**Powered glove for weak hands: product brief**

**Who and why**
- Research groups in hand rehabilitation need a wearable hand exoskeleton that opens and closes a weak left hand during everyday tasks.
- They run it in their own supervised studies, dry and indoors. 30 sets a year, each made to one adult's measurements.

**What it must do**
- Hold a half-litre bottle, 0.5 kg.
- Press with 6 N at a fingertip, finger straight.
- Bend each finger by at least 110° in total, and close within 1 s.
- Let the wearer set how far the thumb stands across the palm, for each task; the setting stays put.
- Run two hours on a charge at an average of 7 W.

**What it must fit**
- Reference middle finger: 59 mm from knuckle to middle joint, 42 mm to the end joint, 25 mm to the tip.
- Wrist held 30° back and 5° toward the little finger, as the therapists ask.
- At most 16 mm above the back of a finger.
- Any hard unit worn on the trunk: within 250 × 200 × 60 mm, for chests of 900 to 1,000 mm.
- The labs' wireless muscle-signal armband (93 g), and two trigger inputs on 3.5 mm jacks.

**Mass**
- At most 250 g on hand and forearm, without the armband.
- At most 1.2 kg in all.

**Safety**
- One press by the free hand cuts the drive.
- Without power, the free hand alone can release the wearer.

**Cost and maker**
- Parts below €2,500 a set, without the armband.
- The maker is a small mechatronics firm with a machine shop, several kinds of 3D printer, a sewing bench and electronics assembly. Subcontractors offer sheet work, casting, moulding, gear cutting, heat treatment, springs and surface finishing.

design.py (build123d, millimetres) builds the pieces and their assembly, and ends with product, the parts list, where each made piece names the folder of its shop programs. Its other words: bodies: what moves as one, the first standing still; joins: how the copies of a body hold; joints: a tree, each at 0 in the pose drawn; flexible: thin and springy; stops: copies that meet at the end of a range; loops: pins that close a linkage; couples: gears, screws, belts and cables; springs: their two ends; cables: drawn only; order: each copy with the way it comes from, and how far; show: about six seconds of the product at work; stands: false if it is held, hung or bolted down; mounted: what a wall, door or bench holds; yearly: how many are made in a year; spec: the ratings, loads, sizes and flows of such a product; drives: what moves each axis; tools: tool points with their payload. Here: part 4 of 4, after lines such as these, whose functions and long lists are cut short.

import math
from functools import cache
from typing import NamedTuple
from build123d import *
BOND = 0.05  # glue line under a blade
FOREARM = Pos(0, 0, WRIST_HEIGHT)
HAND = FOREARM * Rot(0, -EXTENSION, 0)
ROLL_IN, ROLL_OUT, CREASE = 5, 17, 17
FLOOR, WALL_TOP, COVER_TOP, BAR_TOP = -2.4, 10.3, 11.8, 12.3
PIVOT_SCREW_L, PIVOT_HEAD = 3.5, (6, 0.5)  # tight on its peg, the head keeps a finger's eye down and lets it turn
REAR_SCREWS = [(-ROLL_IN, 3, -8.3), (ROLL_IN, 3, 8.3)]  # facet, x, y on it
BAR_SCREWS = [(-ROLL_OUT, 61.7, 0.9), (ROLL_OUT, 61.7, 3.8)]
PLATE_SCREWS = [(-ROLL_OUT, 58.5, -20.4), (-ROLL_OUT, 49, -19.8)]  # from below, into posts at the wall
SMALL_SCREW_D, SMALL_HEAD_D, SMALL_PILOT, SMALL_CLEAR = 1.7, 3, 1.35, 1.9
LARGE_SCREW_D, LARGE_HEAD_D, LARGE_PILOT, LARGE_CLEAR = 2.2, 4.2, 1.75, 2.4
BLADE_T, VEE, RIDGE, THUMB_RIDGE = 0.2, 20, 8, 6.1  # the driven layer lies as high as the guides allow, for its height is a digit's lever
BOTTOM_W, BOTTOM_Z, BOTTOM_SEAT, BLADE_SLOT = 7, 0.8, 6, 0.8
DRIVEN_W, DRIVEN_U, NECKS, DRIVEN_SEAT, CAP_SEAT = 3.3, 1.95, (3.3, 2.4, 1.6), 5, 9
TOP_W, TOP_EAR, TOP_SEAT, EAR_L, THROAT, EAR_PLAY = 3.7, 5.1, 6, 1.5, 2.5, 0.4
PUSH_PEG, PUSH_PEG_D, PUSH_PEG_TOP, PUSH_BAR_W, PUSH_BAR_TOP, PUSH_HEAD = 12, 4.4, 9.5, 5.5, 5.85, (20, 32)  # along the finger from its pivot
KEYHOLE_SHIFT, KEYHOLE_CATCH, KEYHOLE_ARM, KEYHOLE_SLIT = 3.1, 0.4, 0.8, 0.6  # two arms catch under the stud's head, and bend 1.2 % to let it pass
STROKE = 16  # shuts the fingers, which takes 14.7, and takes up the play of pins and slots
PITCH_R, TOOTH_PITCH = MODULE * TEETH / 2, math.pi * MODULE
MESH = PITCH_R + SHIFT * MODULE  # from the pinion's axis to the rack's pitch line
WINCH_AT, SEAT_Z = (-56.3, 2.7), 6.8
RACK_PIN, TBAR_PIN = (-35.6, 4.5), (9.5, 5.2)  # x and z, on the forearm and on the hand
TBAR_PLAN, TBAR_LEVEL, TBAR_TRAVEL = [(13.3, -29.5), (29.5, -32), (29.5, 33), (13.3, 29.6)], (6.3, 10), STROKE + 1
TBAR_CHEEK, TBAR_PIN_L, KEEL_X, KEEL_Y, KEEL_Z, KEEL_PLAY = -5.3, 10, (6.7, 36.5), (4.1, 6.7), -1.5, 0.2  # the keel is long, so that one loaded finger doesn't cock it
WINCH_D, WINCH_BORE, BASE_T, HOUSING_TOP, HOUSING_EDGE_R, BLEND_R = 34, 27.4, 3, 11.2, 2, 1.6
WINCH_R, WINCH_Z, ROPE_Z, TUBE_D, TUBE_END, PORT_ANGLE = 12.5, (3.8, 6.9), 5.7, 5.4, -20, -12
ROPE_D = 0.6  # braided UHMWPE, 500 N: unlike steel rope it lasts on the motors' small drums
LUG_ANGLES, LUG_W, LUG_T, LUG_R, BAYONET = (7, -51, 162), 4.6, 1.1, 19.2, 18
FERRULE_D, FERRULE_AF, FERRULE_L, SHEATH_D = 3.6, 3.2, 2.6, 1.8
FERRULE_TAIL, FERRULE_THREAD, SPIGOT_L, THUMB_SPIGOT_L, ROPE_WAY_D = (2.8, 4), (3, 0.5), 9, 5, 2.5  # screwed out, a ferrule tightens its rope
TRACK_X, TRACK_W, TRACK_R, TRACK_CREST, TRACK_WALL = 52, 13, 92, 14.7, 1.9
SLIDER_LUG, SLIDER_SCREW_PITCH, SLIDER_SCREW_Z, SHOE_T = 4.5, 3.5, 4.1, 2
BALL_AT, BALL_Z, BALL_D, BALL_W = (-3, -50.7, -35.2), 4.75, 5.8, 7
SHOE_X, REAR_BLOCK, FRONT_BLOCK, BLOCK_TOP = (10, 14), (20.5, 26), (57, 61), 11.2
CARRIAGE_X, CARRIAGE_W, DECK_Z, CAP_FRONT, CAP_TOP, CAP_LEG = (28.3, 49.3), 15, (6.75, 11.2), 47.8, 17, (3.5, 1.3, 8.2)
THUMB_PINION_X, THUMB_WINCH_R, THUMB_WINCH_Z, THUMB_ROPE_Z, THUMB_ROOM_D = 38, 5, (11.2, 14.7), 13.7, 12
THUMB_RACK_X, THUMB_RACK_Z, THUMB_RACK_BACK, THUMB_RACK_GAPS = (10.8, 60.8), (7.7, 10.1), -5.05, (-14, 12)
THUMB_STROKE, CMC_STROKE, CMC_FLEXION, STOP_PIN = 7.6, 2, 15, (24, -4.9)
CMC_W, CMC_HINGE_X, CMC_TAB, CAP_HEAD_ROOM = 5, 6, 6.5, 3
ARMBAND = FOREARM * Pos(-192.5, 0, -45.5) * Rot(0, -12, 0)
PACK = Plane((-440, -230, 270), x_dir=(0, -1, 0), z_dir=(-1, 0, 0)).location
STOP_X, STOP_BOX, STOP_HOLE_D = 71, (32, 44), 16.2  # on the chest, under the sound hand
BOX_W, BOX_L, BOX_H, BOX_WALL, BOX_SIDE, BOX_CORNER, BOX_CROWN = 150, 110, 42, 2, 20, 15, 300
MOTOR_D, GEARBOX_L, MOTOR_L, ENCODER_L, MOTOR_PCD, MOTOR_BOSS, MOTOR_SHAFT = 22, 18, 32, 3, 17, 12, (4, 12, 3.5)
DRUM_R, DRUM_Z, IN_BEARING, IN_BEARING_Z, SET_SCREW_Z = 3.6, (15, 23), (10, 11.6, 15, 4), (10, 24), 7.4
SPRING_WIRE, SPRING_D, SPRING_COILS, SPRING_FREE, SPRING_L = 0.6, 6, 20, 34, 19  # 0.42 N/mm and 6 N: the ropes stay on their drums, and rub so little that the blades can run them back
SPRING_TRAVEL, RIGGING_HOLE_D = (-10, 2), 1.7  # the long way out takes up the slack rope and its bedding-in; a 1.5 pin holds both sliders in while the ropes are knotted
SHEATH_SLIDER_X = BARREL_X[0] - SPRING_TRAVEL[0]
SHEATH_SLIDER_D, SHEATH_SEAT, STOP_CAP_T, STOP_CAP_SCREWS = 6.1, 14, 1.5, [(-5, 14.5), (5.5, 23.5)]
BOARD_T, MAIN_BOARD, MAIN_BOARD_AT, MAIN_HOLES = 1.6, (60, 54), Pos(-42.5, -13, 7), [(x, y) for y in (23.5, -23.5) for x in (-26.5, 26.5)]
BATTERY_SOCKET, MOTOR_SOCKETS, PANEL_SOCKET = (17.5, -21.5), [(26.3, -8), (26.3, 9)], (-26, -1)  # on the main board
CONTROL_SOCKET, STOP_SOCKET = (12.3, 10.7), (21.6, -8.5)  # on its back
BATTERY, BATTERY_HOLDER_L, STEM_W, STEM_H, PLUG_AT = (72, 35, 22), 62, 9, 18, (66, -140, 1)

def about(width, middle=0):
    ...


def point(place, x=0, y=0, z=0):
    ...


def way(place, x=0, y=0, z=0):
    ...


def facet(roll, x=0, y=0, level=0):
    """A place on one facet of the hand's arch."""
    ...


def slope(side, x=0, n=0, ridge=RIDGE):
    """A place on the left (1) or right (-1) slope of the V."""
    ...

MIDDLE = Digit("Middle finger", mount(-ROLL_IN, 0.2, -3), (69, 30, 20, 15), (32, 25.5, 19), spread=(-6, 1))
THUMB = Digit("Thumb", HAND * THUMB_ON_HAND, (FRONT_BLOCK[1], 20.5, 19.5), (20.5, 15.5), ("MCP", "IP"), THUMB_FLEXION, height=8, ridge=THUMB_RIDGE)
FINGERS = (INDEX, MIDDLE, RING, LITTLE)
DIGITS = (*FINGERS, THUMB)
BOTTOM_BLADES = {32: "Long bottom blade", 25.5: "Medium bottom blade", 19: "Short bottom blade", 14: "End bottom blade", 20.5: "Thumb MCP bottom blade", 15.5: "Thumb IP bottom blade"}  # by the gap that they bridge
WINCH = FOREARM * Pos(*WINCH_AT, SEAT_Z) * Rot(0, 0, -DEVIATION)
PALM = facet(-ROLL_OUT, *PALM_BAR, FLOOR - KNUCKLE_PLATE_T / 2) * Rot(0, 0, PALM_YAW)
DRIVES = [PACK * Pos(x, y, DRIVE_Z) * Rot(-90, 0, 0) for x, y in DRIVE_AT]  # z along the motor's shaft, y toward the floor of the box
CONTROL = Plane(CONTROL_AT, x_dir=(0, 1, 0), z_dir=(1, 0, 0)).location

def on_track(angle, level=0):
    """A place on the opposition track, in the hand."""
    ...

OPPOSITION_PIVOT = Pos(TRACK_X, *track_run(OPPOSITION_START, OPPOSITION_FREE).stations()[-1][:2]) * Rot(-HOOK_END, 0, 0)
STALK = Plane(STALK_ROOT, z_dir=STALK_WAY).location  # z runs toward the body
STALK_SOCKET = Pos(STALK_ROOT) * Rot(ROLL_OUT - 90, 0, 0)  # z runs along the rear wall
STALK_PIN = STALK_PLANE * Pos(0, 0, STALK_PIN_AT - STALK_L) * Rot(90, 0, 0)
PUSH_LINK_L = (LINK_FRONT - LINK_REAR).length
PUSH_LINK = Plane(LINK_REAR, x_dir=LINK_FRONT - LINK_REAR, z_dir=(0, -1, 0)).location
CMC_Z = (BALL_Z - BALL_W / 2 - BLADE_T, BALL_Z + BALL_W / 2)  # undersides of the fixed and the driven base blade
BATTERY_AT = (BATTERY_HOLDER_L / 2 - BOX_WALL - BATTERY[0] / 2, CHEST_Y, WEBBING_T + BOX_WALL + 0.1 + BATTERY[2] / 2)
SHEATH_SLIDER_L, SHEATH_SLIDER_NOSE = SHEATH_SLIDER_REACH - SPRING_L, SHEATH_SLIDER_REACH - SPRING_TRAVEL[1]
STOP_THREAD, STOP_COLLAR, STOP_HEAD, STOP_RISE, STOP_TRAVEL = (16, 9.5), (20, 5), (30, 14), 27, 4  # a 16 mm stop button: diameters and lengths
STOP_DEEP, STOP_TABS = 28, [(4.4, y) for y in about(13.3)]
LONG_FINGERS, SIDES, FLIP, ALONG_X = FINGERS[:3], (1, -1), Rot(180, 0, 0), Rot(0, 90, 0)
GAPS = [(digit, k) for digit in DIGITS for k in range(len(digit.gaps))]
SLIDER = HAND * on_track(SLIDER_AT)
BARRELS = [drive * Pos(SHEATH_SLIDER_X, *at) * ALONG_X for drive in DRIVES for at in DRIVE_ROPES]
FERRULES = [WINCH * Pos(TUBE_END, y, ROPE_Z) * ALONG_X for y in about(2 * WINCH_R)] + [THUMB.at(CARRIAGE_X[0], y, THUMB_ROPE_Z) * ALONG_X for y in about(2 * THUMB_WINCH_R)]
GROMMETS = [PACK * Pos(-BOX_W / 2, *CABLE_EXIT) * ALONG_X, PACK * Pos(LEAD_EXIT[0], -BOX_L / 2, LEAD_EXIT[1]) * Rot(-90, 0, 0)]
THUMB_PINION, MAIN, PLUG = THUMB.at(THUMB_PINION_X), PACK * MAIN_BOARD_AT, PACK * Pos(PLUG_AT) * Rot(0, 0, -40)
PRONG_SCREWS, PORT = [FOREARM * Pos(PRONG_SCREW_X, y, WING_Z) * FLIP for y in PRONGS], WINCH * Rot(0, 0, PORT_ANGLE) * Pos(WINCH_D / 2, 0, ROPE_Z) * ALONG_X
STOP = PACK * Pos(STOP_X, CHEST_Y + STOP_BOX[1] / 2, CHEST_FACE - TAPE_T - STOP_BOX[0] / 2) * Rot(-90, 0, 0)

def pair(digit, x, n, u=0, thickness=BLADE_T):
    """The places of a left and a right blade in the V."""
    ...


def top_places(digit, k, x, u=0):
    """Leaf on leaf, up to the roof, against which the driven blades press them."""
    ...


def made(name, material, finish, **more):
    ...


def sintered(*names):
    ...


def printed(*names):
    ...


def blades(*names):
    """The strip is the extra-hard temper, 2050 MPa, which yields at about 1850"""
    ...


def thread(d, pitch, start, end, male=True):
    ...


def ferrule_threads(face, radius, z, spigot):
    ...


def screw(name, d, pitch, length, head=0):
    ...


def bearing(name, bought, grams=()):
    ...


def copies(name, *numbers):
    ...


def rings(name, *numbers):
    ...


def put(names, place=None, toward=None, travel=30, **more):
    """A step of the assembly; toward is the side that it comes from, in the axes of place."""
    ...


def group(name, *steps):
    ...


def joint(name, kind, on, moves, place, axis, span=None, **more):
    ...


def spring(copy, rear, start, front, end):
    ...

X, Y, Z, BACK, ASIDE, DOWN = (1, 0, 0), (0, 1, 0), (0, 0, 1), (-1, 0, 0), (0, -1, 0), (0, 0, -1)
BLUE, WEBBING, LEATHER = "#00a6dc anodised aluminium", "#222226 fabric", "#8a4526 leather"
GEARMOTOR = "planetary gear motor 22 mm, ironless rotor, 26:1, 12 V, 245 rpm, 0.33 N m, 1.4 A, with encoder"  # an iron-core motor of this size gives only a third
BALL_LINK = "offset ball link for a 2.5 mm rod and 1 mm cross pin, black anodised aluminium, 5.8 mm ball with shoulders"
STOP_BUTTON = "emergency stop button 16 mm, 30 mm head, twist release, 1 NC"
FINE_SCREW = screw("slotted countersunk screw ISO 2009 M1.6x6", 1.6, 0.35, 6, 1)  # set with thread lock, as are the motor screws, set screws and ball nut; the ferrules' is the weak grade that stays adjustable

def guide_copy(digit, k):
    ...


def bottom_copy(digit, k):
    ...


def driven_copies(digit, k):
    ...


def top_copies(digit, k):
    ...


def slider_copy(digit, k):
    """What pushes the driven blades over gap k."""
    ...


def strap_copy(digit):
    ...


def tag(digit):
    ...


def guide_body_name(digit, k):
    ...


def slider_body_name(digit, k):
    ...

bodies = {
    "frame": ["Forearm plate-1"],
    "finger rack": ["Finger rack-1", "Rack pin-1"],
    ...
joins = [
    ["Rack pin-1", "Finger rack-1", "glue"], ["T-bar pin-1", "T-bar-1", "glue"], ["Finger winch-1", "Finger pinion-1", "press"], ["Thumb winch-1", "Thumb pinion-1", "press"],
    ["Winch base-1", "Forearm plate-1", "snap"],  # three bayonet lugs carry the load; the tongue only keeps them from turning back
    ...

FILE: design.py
joints = [
    # The rack meets its stop where the fingers are shut. On an object the current limit stops the motor sooner.
    joint("fingers", "slide", "frame", "finger rack", FOREARM * Pos(WINCH_AT[0], 0, RACK_PIN[1]), X, [0, STROKE]),
    joint("push link", "hinge", "finger rack", "push link", PUSH_LINK, Z),
    joint("T-bar", "slide", "frame", "T-bar", HAND * Pos(sum(KEEL_X) / 2, sum(KEEL_Y) / 2, 0), X, [0, TBAR_TRAVEL]),
    joint("finger winch", "hinge", "frame", "finger winch", WINCH * Pos(0, 0, ROPE_Z), Z),
    # The slider runs on an arc of the knuckle bar: there is no pin at this axis
    joint("opposition", "hinge", "frame", "slider", HAND * on_track(0, -TRACK_R), X, [-12.8, 26.5], holds_by=["Slider friction pad-1", "Knuckle bar-1"]),
    # The ball turns freely for opposition. It leans only toward the palm: the other way its shoulders bear on the eye, and the base blades flex the thumb against that.
    joint("thumb ball", "ball", "frame", "thumb root", THUMB.at(0, 0, BALL_Z), Z, {"tilt": [-8, 12], "lean": [-20, 3], "turn": [-45, 15]}),
    joint("thumb CMC", "hinge", "thumb root", "thumb frame", THUMB.at(CMC_HINGE_X, 0, CMC_Z[0] + BLADE_T / 2), Y, [0, CMC_FLEXION], flexes="CMC fixed blade-1"),
    # The pinion shares the thumb's stroke between rack and carriage. The rack's pin and the frame's two blocks stop them, so the carriage never gets behind the straight thumb.
    joint("thumb rack", "slide", "thumb frame", "thumb rack", THUMB_PINION * Pos(0, -MESH, sum(THUMB_RACK_Z) / 2), BACK, [0, CMC_STROKE], after={"thumb": CMC_STROKE}),
    joint("thumb", "slide", "thumb rack", "carriage", THUMB_PINION * Pos(0, -MESH, sum(THUMB_RACK_Z) / 2), X, [0, THUMB_STROKE], after={"thumb rack": CMC_STROKE}),
    joint("thumb winch", "hinge", "carriage", "thumb winch", THUMB_PINION * Pos(0, 0, THUMB_ROPE_Z), Z),
    *[joint(f"{name} motor", "hinge", "frame", f"{name} motor", at, Z) for name, at in zip(("finger", "thumb"), DRIVES)],
    *[joint(f"sheath {n}", "slide", "frame", f"sheath {n}", at, Z, list(SPRING_TRAVEL), holds_by="load") for n, at in enumerate(BARRELS, 1)],  # afloat between its spring and the rope's pull
    joint("stop button", "slide", "frame", "stop button", STOP * Pos(0, 0, STOP_COLLAR[1]), DOWN, [0, STOP_TRAVEL]),
]
stops = [{"joint": "fingers", "at": STROKE, "between": ["Finger rack-1", "Hand body-1"]}, {"joint": "thumb rack", "at": CMC_STROKE, "between": ["Thumb rack-1", "Stop pin-1"]},
         {"joint": "thumb", "at": THUMB_STROKE, "between": ["Carriage-1", "Thumb frame-1"]}]
loops = [{"between": ["push link", "T-bar"], "at": point(PUSH_LINK, PUSH_LINK_L), "axis": list(Y)}]
springs = [  # also the blades that bend between two bodies; they push or pull rather than spring
    spring("Opposition blade-1", "slider", SLIDER, "thumb frame", HAND * OPPOSITION_PIVOT),
    spring("CMC driven blade-1", "thumb rack", THUMB.at(SHOE_X[1], 0, CMC_Z[1]), "thumb root", THUMB.at(0, 0, CMC_Z[1])),
    *[spring(f"Tension spring-{n}", f"sheath {n}", at * Pos(0, 0, SHEATH_SLIDER_L), "frame", at * Pos(0, 0, SHEATH_SLIDER_L + SPRING_L)) for n, at in enumerate(BARRELS, 1)],
]
for digit, k in GAPS:
    rear, front, pusher, last = guide_body_name(digit, k), guide_body_name(digit, k + 1), slider_body_name(digit, k), k + 1 == len(digit.gaps)
    name, (tail, head) = f"{tag(digit)} {digit.joints[k]}", digit.driven(k)
    if pusher != "carriage":
        bodies[pusher] = [slider_copy(digit, k)]
        if not k:
            bodies[rear] = [guide_copy(digit, 0)]
            joints.append(joint(f"{tag(digit)} spread", "hinge", "frame", rear, digit.at(0, 0, FLOOR / 2), Z, list(digit.spread), holds_by="hand"))
            loops.append({"between": ["T-bar", pusher], "at": point(digit.at(PUSH_PEG, 0, 8)), "axis": way(digit.place, *Z), "type": "slot", "along": way(digit.place, *Y)})
        joints.append(joint(f"{name} push", "slide", rear, pusher, digit.at(tail, 0, digit.ridge - 2), X, [0, digit.feed(digit.flexion[k:]) if k else TBAR_TRAVEL]))
        if k and digit is not THUMB:
            stops.append({"joint": f"{name} push", "at": digit.feed(digit.flexion[k:]), "between": [slider_copy(digit, k), guide_copy(digit, k)]})
    bodies[front] = [guide_copy(digit, k + 1), *top_copies(digit, k)]
    bodies[rear if last else front].append(bottom_copy(digit, k))
    bodies[pusher] += driven_copies(digit, k)
    joints.append(joint(name, "hinge", rear, front, digit.at(digit.end(k) + digit.gaps[k] / 2, 0, BOTTOM_Z + BOND + BLADE_T / 2), Y, [0, digit.flexion[k]], flexes=bottom_copy(digit, k)))
    joins += [[bottom_copy(digit, k), guide_copy(digit, j), "glue"] for j in (k, k + 1)]
    if last:  # in the cap, each top blade is bonded to what lies over it
        joins += [[blade, over, "glue"] for blade, over in zip(top_copies(digit, k), top_copies(digit, k)[2:] + 2 * [guide_copy(digit, k + 1)])]
    joins += [[blade, slider_copy(digit, k), "glue"] for blade in driven_copies(digit, k)]  # the front ends are bonded too, into the next slider or the cap
    springs += [spring(blade, pusher, at, front, at * Pos(head - tail, 0)) for blade, at in zip(driven_copies(digit, k), pair(digit, tail, 0, DRIVEN_U))]
    springs += [spring(blade, rear, at, front, at * Pos(digit.gaps[k], 0)) for blade, at in zip(top_copies(digit, k), top_places(digit, k, digit.end(k), TOP_W / 2))]
for n, digit in enumerate(DIGITS, 1):
    bodies[guide_body_name(digit, len(digit.gaps) - 1)] += [f"Buckle-{n}", strap_copy(digit)]
    joins += [[strap_copy(digit), guide_copy(digit, len(digit.gaps) - 1), "glue"], [strap_copy(digit), f"Buckle-{n}", "sew"], [f"Buckle-{n}", guide_copy(digit, len(digit.gaps) - 1), "snap"]]


def digit_steps(digit):
    """The guides are bonded on their bottom blades, and cure before anything slides in. With the digit on its back, each top blade is threaded flat through the empty
    slider way, and its ears are slid out into their pockets. The driven layer, bonded on the bench, goes in under them and shuts them in; the cap is bonded last."""
    name, gaps, place, own = tag(digit), range(len(digit.gaps)), digit.place, int(digit is THUMB)
    chain = [piece for k in gaps for piece in (guide_copy(digit, k), bottom_copy(digit, k))]
    return [*([] if own else [put(chain[0])]), *[put(piece, place, X, 20) for piece in chain[1:]],
            *[put(blade, in_place="threaded") for k in gaps for blade in top_copies(digit, k)[::-1]],
            group(f"{name} driven layer", put([slider_copy(digit, k) for k in gaps[own:]]), *[put(driven_copies(digit, k)[n], place * slope(side), Z, 10) for n, side in enumerate(SIDES) for k in gaps]),
            put(f"@{name} driven layer", place, X if own else BACK, digit.end(len(digit.gaps))), put(guide_copy(digit, len(digit.gaps)), place, X, 20),
            put(f"Buckle-{DIGITS.index(digit) + 1}", path=[way(place, 0, -KEYHOLE_SHIFT, 0), way(place, 0, 0, 10)]), put(strap_copy(digit), in_place="threaded")]


def drive_steps(n):
    at, both = DRIVES[n - 1], (2 * n - 1, 2 * n)
    return [group(f"input winch {n}", put(f"Input winch-{n}"), put(rings("Input bearing", both[0]), at, DOWN, 20), put(rings("Input bearing", both[1]), at, Z, 20)),
            group(f"motor {n}", put([f"Gearmotor-{n}", f"Motor shaft-{n}"]), put(f"Motor plate-{n}", at, Z), put(copies("Motor screw", *range(4 * n - 3, 4 * n + 1)), at, Z)),
            group(f"drive {n}", put(f"Drive block-{n}"), put(f"@input winch {n}", at, DOWN, 40), put(f"@motor {n}", at, DOWN), put(copies("Motor plate screw", *both), at, DOWN, 10),
                  put(f"Set screw-{n}", at, ASIDE, 15), put(copies("Tension spring", *both), at, BACK), put(copies("Sheath slider", *both), at, BACK), put(f"Stop cap-{n}", at, BACK),
                  put(copies("Stop cap screw", *both), at, BACK)),
            put(f"@drive {n}", PACK, Z, 50), put(copies("Drive block screw", *both), PACK, DOWN)]


RADIAL = HAND * facet(-ROLL_OUT)
# The ropes are knotted in the hand's winches before these are closed. With the ferrules screwed home and a pin in the drive block's rigging hole behind both sliders, they are
# drawn taut and knotted in the input winch; the pin is pulled, and the ferrules take up what beds in later. Leads are plugged in before the lid goes on
order = [
    put("Forearm plate-1"),
    group("rack", put("Finger rack-1"), put("Push link-1", FOREARM, Y), put("Rack pin-1", FOREARM, Y)), put("@rack", FOREARM, X, 90),
    group("body", put("Hand body-1"), put("Knuckle plate-1", RADIAL, DOWN), *[put(f"Wafer screw-{n}", HAND * facet(*at), DOWN) for n, at in enumerate(PLATE_SCREWS, 1)],
          *[step for n, finger in enumerate(FINGERS, 1) for step in (group(tag(finger), *digit_steps(finger)), put(f"@{tag(finger)}", finger.place, Z), put(f"Pivot screw-{n}", finger.place, Z))]),
    put("@body", FOREARM, X, 50), put(copies("Wrist screw", 1, 2), FOREARM, DOWN, 15), put(copies("Cable tie", 1, 2), in_place="tied"),
    put("T-bar-1", HAND, Z), put("T-bar pin-1", path=[way(HAND, 0, -TBAR_PIN_L - 0.5, 0), way(HAND, 0, 0, 25)]),
    put("Cover-1", HAND, Z), put("Knuckle bar-1", HAND, Z), put("Corner screw-1", RADIAL, Z),
    *[put(f"Cover screw-{n}", HAND * facet(*at), Z) for n, at in enumerate(REAR_SCREWS + BAR_SCREWS, 1)],
    group("stalk", put("Thumb stalk-1"), put(["Ball link-1", "Ball-1"], HAND * STALK, DOWN), put("Stalk pin-1", HAND * STALK_PIN, Z, 10)), put("@stalk", HAND * STALK_SOCKET, DOWN),
    group("carriage", put("Carriage-1"), put(rings("Thumb bearing", 1), THUMB.place, Z), put("Thumb rail-1", THUMB.place, X, 40)),
    group("carriage cap", put("Carriage cap-1"), put(rings("Thumb bearing", 2), THUMB.place, DOWN), put(copies("Thumb ferrule", 1, 2), THUMB.place, BACK)),
    group("thumb rack", put("Thumb rack-1"), put("Rack shoe-1", THUMB.place, BACK), put("CMC driven blade-1", THUMB.place, BACK)),
    group("thumb winch", put("Thumb pinion-1"), put("Thumb winch-1", THUMB.place, Z)),  # both winches are pressed on their pinions over an anvil, so that no bearing takes the force
    group("thumb", put("Thumb frame-1"), put("@carriage", THUMB.place, Z),
          put("@thumb rack", THUMB.place, BACK, 60), put("Stop pin-1", THUMB.place, Z), put("CMC fixed blade-1", THUMB.place, BACK),
          put("@thumb winch", THUMB.place, Z), put("@carriage cap", THUMB.place, Z), put(copies("Carriage screw", 1, 2), THUMB.place, Z), *digit_steps(THUMB)),
    put("@thumb", THUMB.place, X), put("Ball screw-1", THUMB.place, DOWN, 15), put("Ball nut-1", THUMB.place, Z, 10),
    # The shoe is bonded to the blade on the bench, and the two are threaded into the track together
    put("Slider shoe-1", HAND, Y, 30, turn={"at": point(HAND * on_track(0, -TRACK_R)), "axis": way(HAND, *X), "angle": -24}), put("Opposition blade-1", in_place="threaded"),
    put("Wafer screw-3", HAND * OPPOSITION_PIVOT, Z, 10),
    group("slider", put("Slider-1"), put("Slider friction pad-1", SLIDER, DOWN)), put("@slider", SLIDER, Z), put(copies("Slider screw", 1, 2), SLIDER, Z),
    group("winch housing", put("Winch housing-1"), put(rings("Winch bearing", 1), WINCH, DOWN), put(copies("Ferrule", 1, 2), WINCH, BACK)),
    group("finger winch", put("Finger winch-1"), put("Finger pinion-1", WINCH, DOWN)),
    group("wrist winch", put("Winch base-1"), put(rings("Hub bearing", 1), WINCH, Z), put("@finger winch", WINCH, Z), put("@winch housing", WINCH, Z),
          put(copies("Winch screw", 1, 2, 3), WINCH, DOWN), put("Port screw-1", PORT, Z, 10)),
    put("@wrist winch", WINCH, Z, turn={"at": point(WINCH), "axis": list(Z), "angle": BAYONET}),
    put("Sleeve-1", FOREARM, BACK, 170), put(["Palm strap-1", "Forearm strap-1"], in_place="threaded"), put("Palm closure-1", HAND * PALM, Y, 15), put("Forearm closure-1", FOREARM, BACK, 15),
    put("Armband-1", ARMBAND, BACK, 60),
    group("lid", put("Lid-1"), put(copies("Lid insert", 1, 2, 3, 4), PACK, DOWN)),
    group("box", put("Tray-1"), *[put(f"Grommet-{n}", at, DOWN, 10) for n, at in enumerate(GROMMETS, 1)], put("Control board-1", path=[way(PACK, -13), way(PACK, 0, 0, 45)]), put(copies("Control board screw", 1, 2), PACK, X),
          put(copies("Control board nut", 1, 2), PACK, BACK, 10), put("Main board-1", path=[way(PACK, 0, 4.8), way(PACK, 0, 0, 45)]), put(copies("Main board screw", 1, 2, 3, 4), PACK, Z, 45), *drive_steps(1), *drive_steps(2),
          put("Lead tie-1", in_place="tied"), put("@lid", PACK, Z), put(copies("Lid screw", 1, 2, 3, 4), PACK, DOWN), put("Battery holder-1", PACK, DOWN),
          put("Battery pad-1", path=[way(PACK, 0, 0, -5), way(PACK, -70)])),
    group("stop", put("Stop box-1"), put(["Stop button body-1", "Stop button head-1"], STOP, Z), put("Stop button nut-1", STOP, DOWN, 50), put("Stop button contacts-1", STOP, DOWN, 50)),
    group("harness", put("Chest strap-1"), put("Chest closure-1", PACK, ASIDE, 50), put(copies("Side strap", 1, 2), PACK, Y, 60), put(copies("Hook and loop", 2, 3), PACK, DOWN),
          put(copies("Shoulder strap", 1, 2), PACK, Y, 60), put("Side strap-3", PACK, DOWN), put("Patch-3", PACK, DOWN),
          put(["Back pad-1", "Hook and loop-1", *copies("Patch", 1, 2)], PACK, Z), put("@stop", PACK, DOWN)),
    put("@harness", PACK, Y), put("@box", PACK, Z, 60), put("Battery-1", PACK, BACK, 80), put("Battery plug-1", PACK, Z),
]


def grasp(knuckle, outer):
    """Joint values with the knuckles and the outer joints at a share of their range. Each bend takes its angle times the lever between the layers from the stroke."""
    move = {}
    for digit in DIGITS:
        angles = [digit.flexion[k] * (outer if k or digit is THUMB else knuckle) for k in range(len(digit.gaps))]
        feeds = [digit.feed(angles[k:]) for k in range(len(angles))]
        move |= {f"{tag(digit)} {name}": angle for name, angle in zip(digit.joints, angles)} | {f"{tag(digit)} {name} push": feed for name, feed in zip(digit.joints[1:], feeds[1:])}
        move |= {"thumb": round(feeds[0] + CMC_STROKE * knuckle, 1)} if digit is THUMB else {"fingers": feeds[0]}
    spreads = {f"{tag(finger)} spread": spread if knuckle else 0 for finger, spread in zip(FINGERS, (-4, -3.7, 2.2, 1.2))}  # side by side, the wearer's fingers press one another apart as they close
    return {**move, **spreads, "thumb CMC": CMC_FLEXION * knuckle, "thumb rack": CMC_STROKE * knuckle}


def cable(d, finish, *through):
    """Points are (body, place) or (body, place, direction); without one, the cable runs from the point before toward the next."""
    spots = [Vector(spot[1]) for spot in through]
    legs = [Vector(), *((b - a).normalized() for a, b in zip(spots, spots[1:])), Vector()]
    ways = [Vector(spot[2]) if len(spot) > 2 else legs[k] + legs[k + 1] for k, spot in enumerate(through)]
    return {"d": d, "finish": finish, "through": [[spot[0], [round(v, 2) for v in at], [round(v, 3) for v in to.normalized()]] for spot, at, to in zip(through, spots, ways)]}


def on_arm(*spots):
    return [("frame", point(FOREARM, *spot)) for spot in spots]


def on_pack(*spots):
    return [("frame", point(PACK, *spot)) for spot in spots]


def beside(line, across, up, place=FOREARM):
    """A strand of a bundle that doesn't twist; at its far end, up is the z of place."""
    out, top = [], Vector(way(place, *Z))
    for body, at, to in cable(1, "", *line)["through"][::-1]:
        side = top.cross(Vector(to)).normalized()
        top = Vector(to).cross(side)
        out.insert(0, (body, Vector(at) + side * across + top * up, to))
    return out


def through(body, place, z, sense=1):
    return body, point(place, 0, 0, z), way(place, 0, 0, sense)


# The sheaths are 1 m long to the wrist and 1.2 m to the thumb, and hang in a loop behind the elbow, so that the arm can reach out.
BUNDLE = [through("frame", GROMMETS[0], 8, -1), through("frame", GROMMETS[0], -8, -1), *on_pack((-110, 28, 24), (-150, -25, 70), (-200, -150, 145), (-275, -235, 140), (-342, -242, 60)),
          *on_arm((-395, 112, -70), (-312, 68, -46), (-250, 44, -14), (-196.3, 40.2, -1), (-177.5, 38.2, 2), (-154.3, 31.2, 7), (-131.9, 19.1, 11))]
FINGER_BRANCH = on_arm((-120.8, 13.6, 12), (-109.9, 7.6, 12))
FINGER_FORKS = [[*on_arm(spot), through("frame", ferrule, -12)] for spot, ferrule in zip(((-101, 0.6, 12), (-99, 11, 12)), FERRULES)]
THUMB_BRANCH = [*on_arm((-123.1, 9.9, 12), (-112.9, -7.4, 11), (-95.7, -31.9, 2), (-73.8, -53, -12), (-44.7, -60, -24), (-8.3, -58.8, -33)), through("carriage", THUMB.at(0, 0, THUMB_ROPE_Z) * ALONG_X, 8)]
STRANDS = [(-0.9, 0.9), (0.9, 0.9), (-0.9, -0.9), (0.9, -0.9)]
cables = []
for n, (barrel, ferrule, strand) in enumerate(zip(BARRELS, FERRULES, STRANDS)):
    name, holder, side = ("finger", "frame", n) if n < 2 else ("thumb", "carriage", n - 2)
    if n < 2:
        branch, drum = [*beside(FINGER_BRANCH, strand[0], 0), *FINGER_FORKS[side], through(holder, ferrule, -8.5)], -TUBE_END
    else:
        branch, drum = [*beside(THUMB_BRANCH, 0, 0.7 * strand[0]), (holder, point(THUMB.at(17, 3.2 * (2 * side - 1), THUMB_ROPE_Z)))], THUMB_PINION_X - CARRIAGE_X[0]
    line = [through(f"sheath {n + 1}", barrel, SHEATH_SEAT - 1, -1), through("frame", barrel, SPRING_TRAVEL[0] - 5, -1), *beside(BUNDLE, *strand), *branch, through(holder, ferrule, -FERRULE_L), through(holder, ferrule, -1)]
    sheath = cable(SHEATH_D, "black plastic", *line)
    cables += [sheath, cable(3.3, "steel", *sheath["through"][-4:-2]), cable(3, "black rubber", *sheath["through"][-3:-1]),  # with its crimp sleeve and shrink tube
               cable(ROPE_D, "grey plastic", through(f"{name} motor", barrel, -SHEATH_SLIDER_X, -1), through("frame", barrel, -SHEATH_SLIDER_X - 8, -1), *line, through(holder, ferrule, drum - 3), through(f"{name} winch", ferrule, drum))]
wrap = cable(4.8, WEBBING, *BUNDLE[1:])  # fleece tape round the sheaths, held by orange bands
cables += [wrap, cable(4.4, WEBBING, BUNDLE[-1], *FINGER_BRANCH), *[cable(4, WEBBING, FINGER_BRANCH[-1], *fork) for fork in FINGER_FORKS],
           cable(3.5, WEBBING, BUNDLE[-1], *beside(THUMB_BRANCH, 0, 0))]
cables += [cable(5.8, "#ff9a3c plastic", *[(body, Vector(at) + Vector(to) * s) for s in about(3.4, middle)]) for body, at, to in [wrap["through"][k] for k in (1, 2, 3, 5, 8, -1)] for middle in about(7)]

POLES = [PLUG * Pos(x, 0, 4) * Rot(-90, 0, 0) for x in (3.6, -3.6)]


def into_socket(board, spot, height=10):
    return [through("frame", board * Pos(spot), z, -1) for z in (BOARD_T + height, BOARD_T)]


for colour, side, pole in zip(("#d8291c plastic", "black plastic"), (-1, 1), POLES):
    loop = beside(on_pack((-54, -98, 17), (-56, -112, 12), (-42, -126, 7), (0, -134, 5), (36, -157, 5)), 1.3 * side, 0, PACK)
    lead = beside([*on_pack((78, -110, 7), (62, -78, 10)), through("frame", GROMMETS[1], -5), through("frame", GROMMETS[1], 5), through("frame", GROMMETS[1], 14), *on_pack((47, -35, 19), (28, -36, 32), (8, -37, 36.5), (-14, -36, 32))], -1.1 * side, 0, PACK)
    cables += [cable(2.2, colour, ("frame", point(PACK * Pos(BATTERY_AT), -BATTERY[0] / 2, 9 - 1.3 * side, 3), BACK), *loop, *[through("frame", pole, z) for z in (-17, -12)]),
               cable(2, colour, *[through("frame", pole, z) for z in (12, 16)], *lead, *into_socket(MAIN, (BATTERY_SOCKET[0] + 2 * side, BATTERY_SOCKET[1]), 13))]
for drive, socket, course in zip(DRIVES, MOTOR_SOCKETS, (on_pack((3, -32, 33), (-10, -24, 28)), on_pack((35, -13, 33.5), (8, -6, 34), (-10, -4, 29)))):
    for side, d, colour in ((-1, 1.2, "#d8291c plastic"), (0, 2, "grey plastic"), (1, 1.2, "black plastic")):  # the motor's two cores, and between them its encoder's four as one lead
        cables.append(cable(d, colour, through("frame", drive * Pos(-4 * side, -MOTOR_D / 2 - 1.2), -GEARBOX_L - MOTOR_L - 1), *beside(course, 1.8 * side, 0, PACK), *into_socket(MAIN, (socket[0], socket[1] - 5 * side))))
for side in SIDES:
    cables.append(cable(2, "grey plastic", *[through("frame", PACK * CONTROL * Pos(CONTROL_SOCKET) * Pos(-4 * side, 0), z, -1) for z in (0, -8)],
                        *beside(on_pack((49, 6, 32.5), (36, 1, 35.5), (12, -12, 37.5), (-20, -14, 36), (-54, -14, 25)), 1.3 * side, 0, PACK), *into_socket(MAIN, (PANEL_SOCKET[0], PANEL_SOCKET[1] + 4 * side), 7)))
STOP_LEAD = [*on_pack((56.5, 4, 6), (56.5, -25, 8)), *[through("frame", GROMMETS[1] * Pos(0, -1.6), z, -1) for z in (14, 5, -4)],
             *on_pack((70, -63, 4), (110, -60, 2), (142, -76, -1), (163, -96, -19), (166.5, -108, -45), (166.5, -114, -115), (158, -118, -152), (134, -123, -182), (100, -131, -201), (80, -133, -210))]

for side, tab in zip(SIDES, STOP_TABS):  # the stop button's two cores are sewn along the chest strap
    cables.append(cable(1.1, "black plastic", *[through("frame", PACK * CONTROL * Pos(STOP_SOCKET) * Pos(0, side), z, -1) for z in (0, -6)], *beside(STOP_LEAD, 0.6 * side, 0, PACK),
                        *[through("frame", STOP * Pos(tab), z) for z in (-STOP_BOX[1] - 2, -STOP_DEEP - 5)]))

product = {
    "name": "Leaf-spring hand exoskeleton with cable drives in a backpack",
    "yearly": 30,
    "pieces": {
        **printed("Forearm plate", "Hand body", "Cover", "Tray", "Lid"),
        **sintered("Knuckle bar", "T-bar", "Push slider", "Proximal link slider", "Distal link slider", "Buckle", "Finger cap", "Little finger cap", "Thumb cap", "Thumb frame", "Carriage", "Rack shoe", "Slider", "Drive block", "Battery holder"),
        **sintered(*[f"{finger.name} {kind} guide" for finger in FINGERS for kind in ("base", "proximal")], *[f"{digit.name} buckle guide" for digit in DIGITS]),
        **blades(*BOTTOM_BLADES.values(), *[f"{digit.name} {digit.joints[k]} driven blade" for digit, k in GAPS], *[top_copies(digit, k)[0].split("-")[0] for digit, k in GAPS],
                 "Opposition blade", "CMC fixed blade", "CMC driven blade"),
        **made("Knuckle plate", "stainless spring steel 301", "stainless steel"),
        **made("Push link", "stainless spring steel 301", "stainless steel"),
        **made("Slider shoe", "stainless steel 304", "stainless steel", threads=[thread(1.6, 0.35, (0, y, 0), (0, y, -SHOE_T), False) for y in about(SLIDER_SCREW_PITCH)]),
        **made("Slider friction pad", "foam", "black rubber"),
        **made("Stop box", "PA12", "#f2c500 plastic"),
        **made("Thumb stalk", "spring steel", "steel"),
        **made("Finger rack", "stainless steel 420", "stainless steel"),
        **made("Thumb rack", "brass C360", "brass"),
        **made("Finger pinion", "stainless steel 420", "stainless steel"),
        **made("Thumb pinion", "stainless steel 420", "stainless steel"),
        **made("Finger winch", "aluminium 7075-T6", "aluminium"),
        **made("Thumb winch", "aluminium 7075-T6", "aluminium"),
        **made("Input winch", "aluminium 7075-T6", "aluminium"),
        **made("Winch base", "aluminium 6061-T6", BLUE),
        **made("Winch housing", "aluminium 6061-T6", BLUE, threads=[*ferrule_threads(TUBE_END, WINCH_R, ROPE_Z, SPIGOT_L), thread(2, 0.4, *[point(Rot(0, 0, PORT_ANGLE), d / 2, 0, ROPE_Z) for d in (WINCH_D, WINCH_BORE)], False)]),
        **made("Carriage cap", "aluminium 6061-T6", BLUE, threads=ferrule_threads(CARRIAGE_X[0], THUMB_WINCH_R, THUMB_ROPE_Z, THUMB_SPIGOT_L)),
        **made("Thumb rail", "aluminium 6061-T6", "aluminium"),
        **{name: made(name, "brass C360", "brass", threads=[thread(*FERRULE_THREAD, (0, 0, 0), (0, 0, spigot))])[name] for name, spigot in (("Ferrule", SPIGOT_L), ("Thumb ferrule", THUMB_SPIGOT_L))},
        **made("Sheath slider", "brass C360", "brass"),
        **made("Tension spring", "spring steel", "steel"),
        **made("Motor plate", "aluminium 5052-H32", "aluminium"),
        **made("Stop cap", "acetal (POM)", "black plastic"),
        **made("Main board", "FR4", "green"),
        **made("Control board", "FR4", "green"),
        **{name: made(name, "leather", LEATHER)[name] for name in ("Finger strap", "Little finger strap", "Thumb strap")},
        **made("Patch", "leather", "#2c2c30 leather"),
        **{name: made(name, "fabric", WEBBING)[name] for name in ("Palm strap", "Forearm strap", "Chest strap", "Shoulder strap", "Side strap")},
        "Back pad": {"bought": "hook-and-loop sheet 120 x 60, loop to sew on, hook self-adhesive", "material": "fabric", "finish": WEBBING, "grams": 6},
        **{name: {"bought": f"hook-and-loop tape {size}, mated", "material": "fabric", "finish": WEBBING, "grams": grams} for name, size, grams in (
            ("Hook and loop", "36 x 36", 1.1), ("Chest closure", "160 x 36", 5), ("Palm closure", "50 x 10", 0.4), ("Forearm closure", "50 x 10, on the arm", 0.4))},
        "Stop button body": {"bought": STOP_BUTTON, "material": "PA6", "finish": "black plastic", "grams": 5, "threads": [thread(STOP_THREAD[0], 1, (0, 0, -0.5), (0, 0, -STOP_THREAD[1]))]},
        "Stop button head": {"bought": STOP_BUTTON, "material": "PA6", "finish": "red plastic", "grams": 6},
        "Stop button nut": {"bought": STOP_BUTTON, "material": "PA6", "finish": "grey plastic", "grams": 1.5, "threads": [thread(STOP_THREAD[0], 1, (0, 0, -BOX_WALL), (0, 0, -BOX_WALL - 4), False)]},
        "Stop button contacts": {"bought": STOP_BUTTON, "material": "PA6", "finish": "grey plastic", "grams": 5},
        "Sleeve": {"bought": "forearm compression sleeve, size M", "material": "fabric", "finish": "#1b1b21 fabric", "grams": 18},
        "Armband": {"bought": "wireless EMG armband, 8 sensors and IMU, with its own cell", "material": "TPU", "finish": "#2b2c2f plastic", "grams": 93},
        "Gearmotor": {"bought": GEARMOTOR, "material": "steel", "finish": "steel", "grams": 105, "threads": [thread(2.5, 0.45, point(Rot(0, 0, 45 + 90 * k), MOTOR_PCD / 2), point(Rot(0, 0, 45 + 90 * k), MOTOR_PCD / 2, 0, -4), False) for k in range(4)]},
        "Motor shaft": {"bought": GEARMOTOR, "material": "steel", "finish": "steel", "grams": 2},
        "Battery": {"bought": "lithium polymer battery 3S, 11.1 V, 1.5 Ah, with protection board and thermistor", "material": "lithium polymer", "finish": "#17171a plastic", "grams": 125},
        "Battery plug": {"bought": "XT60 plug and socket, 30 A", "material": "PA6", "finish": "#f0b21e plastic", "grams": 7},
        "Grommet": {"bought": "rubber grommet for an 8 mm hole, 8 x 5, 1.5 mm panel", "material": "rubber", "finish": "black rubber", "flexible": True, "grams": 0.5},
        **{name: {"bought": "cable tie 2.5 x 100, nylon, 80 N", "material": "PA6", "finish": "black plastic", "flexible": True, "grams": 0.3} for name in ("Cable tie", "Lead tie")},
        "Battery pad": {"bought": "self-adhesive EPDM foam pad 20 x 12 x 2", "material": "foam", "finish": "black rubber", "grams": 0.1},
        "Ball link": {"bought": BALL_LINK, "material": "aluminium 7075-T6", "finish": "#17171a anodised aluminium", "grams": 0.9},
        **{name: {"bought": "hardened dowel pin 1 m6 x 5, steel, ISO 8734", "material": "hardened steel, 60 HRC", "finish": "steel", "grams": 0.03} for name in ("Stop pin", "Stalk pin")},
        "Ball": {"bought": BALL_LINK, "material": "steel", "finish": "steel", "grams": 0.7},
        **bearing("Winch bearing", "ball bearing 684, open, 4 x 9 x 2.5", grams=(0.5, 0.15)),
        **bearing("Hub bearing", "ball bearing 6700, open, 10 x 15 x 3", grams=(1, 0.45)),
        **bearing("Thumb bearing", "ball bearing 682, 2 x 5 x 1.5", grams=(0.11, 0.04)),
        **bearing("Input bearing", "ball bearing 6700, 10 x 15 x 4", grams=(1.3, 0.6)),
        "Cover screw": screw("thread-forming screw for plastics 1.7x8, countersunk, slotted", SMALL_SCREW_D, -0.6, 8, 0.65),
        "Corner screw": screw("thread-forming screw for plastics 2.2x6, countersunk, cross recess", LARGE_SCREW_D, -0.8, 6, 1),
        "Wrist screw": screw("thread-forming screw for plastics 2.2x8, countersunk, cross recess", LARGE_SCREW_D, -0.8, 8, 1),
        "Port screw": {**screw("slotted cheese head screw ISO 1207 M2x3, brass", 2, 0.4, 3), "material": "brass", "finish": "brass"},
        "Wafer screw": screw("thread-forming screw for plastics 1.7x5, 4.5 wafer head, cross recess", SMALL_SCREW_D, -0.6, 5),
        "Pivot screw": screw("thread-forming screw for plastics 1.7x3.5, 6 wafer head, cross recess", SMALL_SCREW_D, -0.6, PIVOT_SCREW_L),
        "Carriage screw": screw("thread-forming screw for plastics 1.7x8, pan head, cross recess", SMALL_SCREW_D, -0.6, 8),
        "Winch screw": FINE_SCREW,
        "Slider screw": FINE_SCREW,
        **{name: {"bought": size} for name, size in {
            "Rack pin": "ISO2338 2x4", "T-bar pin": "ISO2338 2x10", "Ball screw": "ISO7045 M2x10", "Ball nut": "ISO4032 M2",
            "Lid insert": "INSERT M3x4", "Lid screw": "ISO4762 M3x8", "Drive block screw": "TAPPING 2.9x9.5", "Motor screw": "ISO4762 M2.5x5", "Motor plate screw": "TAPPING 2.2x6.5",
            "Set screw": "ISO4026 M3x3", "Stop cap screw": "TAPPING 2.2x6.5", "Main board screw": "TAPPING 2.2x6.5", "Control board screw": "ISO7045 M2x12", "Control board nut": "ISO4032 M2"}.items()},
    },
    "bodies": bodies,
    "joins": joins,
    "joints": joints,
    "loops": loops,
    "stops": stops,
    "couples": [
        {"follows": "finger winch", "drive": "fingers", "ratio": round(math.degrees(1 / PITCH_R), 3), "between": ["Finger pinion-1", "Finger rack-1"]},
        {"follows": "thumb winch", "drive": "thumb", "ratio": -round(math.degrees(1 / PITCH_R), 3), "between": ["Thumb pinion-1", "Thumb rack-1"]},
        {"follows": "finger motor", "drive": "finger winch", "ratio": round(WINCH_R / DRUM_R, 3), "cable": True},
        {"follows": "thumb motor", "drive": "thumb winch", "ratio": round(THUMB_WINCH_R / DRUM_R, 3), "cable": True},
    ],
    "springs": springs,
    "drives": [  # 0.33 N m on the input drum pulls a rope with 92 N; the winches multiply it by 5 and by 2, and sheaths and teeth take a little over half. The fingers shut in 0.9 s
        {"joint": "fingers", "by": ["Gearmotor-1", "Motor shaft-1"], "rated": 200, "peak": 235, "speed": 18},
        {"joint": "thumb", "by": ["Gearmotor-2", "Motor shaft-2"], "rated": 60, "peak": 63, "speed": 25},
    ],
    "tools": [{"on": "Finger cap-2", "at": point(MIDDLE.at(MIDDLE.end(3) - 7)), "payload_kg": 0.5}],
    # Rails: 11.1 V from the battery, through the XT60 plug, J1 and a 4 A fuse. The panel's slide switch and the stop button, in series, hold on a P-FET that feeds motors and logic;
    #   3.3 V, 0.15 A from the processor module, for the encoders, the panel and the trigger inputs.
    # Finger motor, 1.4 A rated: bridge U1, which trips at 1.65 A as it closes and at 0.8 A as it opens, and J2. Thumb motor: bridge U2, 1.1 A, and J3. Each motor's plug also carries its encoder; the processor can only lower these limits.
    # Panel (force slider, two buttons, three LEDs, switch): J6 and two five-core leads. Stop button: the control board's J2 and two cores.
    # Without power the grip lets go: the bent blades run ropes and gears back, though not quite to straight. The sound hand frees the rest: the wrist winch turns out of its bayonet,
    #   the thumb's carriage is pushed back, and the buckles lift off. On a low battery the processor opens the hand before the pack cuts out.
    # Trigger buttons: jacks J4 and J5. Armband and phone: radio.
    "cables": cables,
    "order": order,
    "show": [
        {"move": {"opposition": 14, "thumb ball.turn": -23}, "seconds": 1},
        {"move": grasp(0.85, 0), "seconds": 0.8},
        {"move": grasp(0.85, 0.75), "seconds": 1.4},
        {"move": grasp(0.85, 0), "seconds": 1.2},
        {"move": grasp(0, 0), "seconds": 0.7},
        {"move": {"opposition": 0, "thumb ball.turn": 0}, "seconds": 0.9},
    ],
    "stands": False,
    "mounted": ["Armband-1", "Chest strap-1"],
    "spec": {"grams": 961, "volts": 11.1, "watts": 7, "run_hours": 2, "loads": [{"joint": "fingers", "newtons": 200}, {"joint": "thumb", "newtons": 60}]},
}
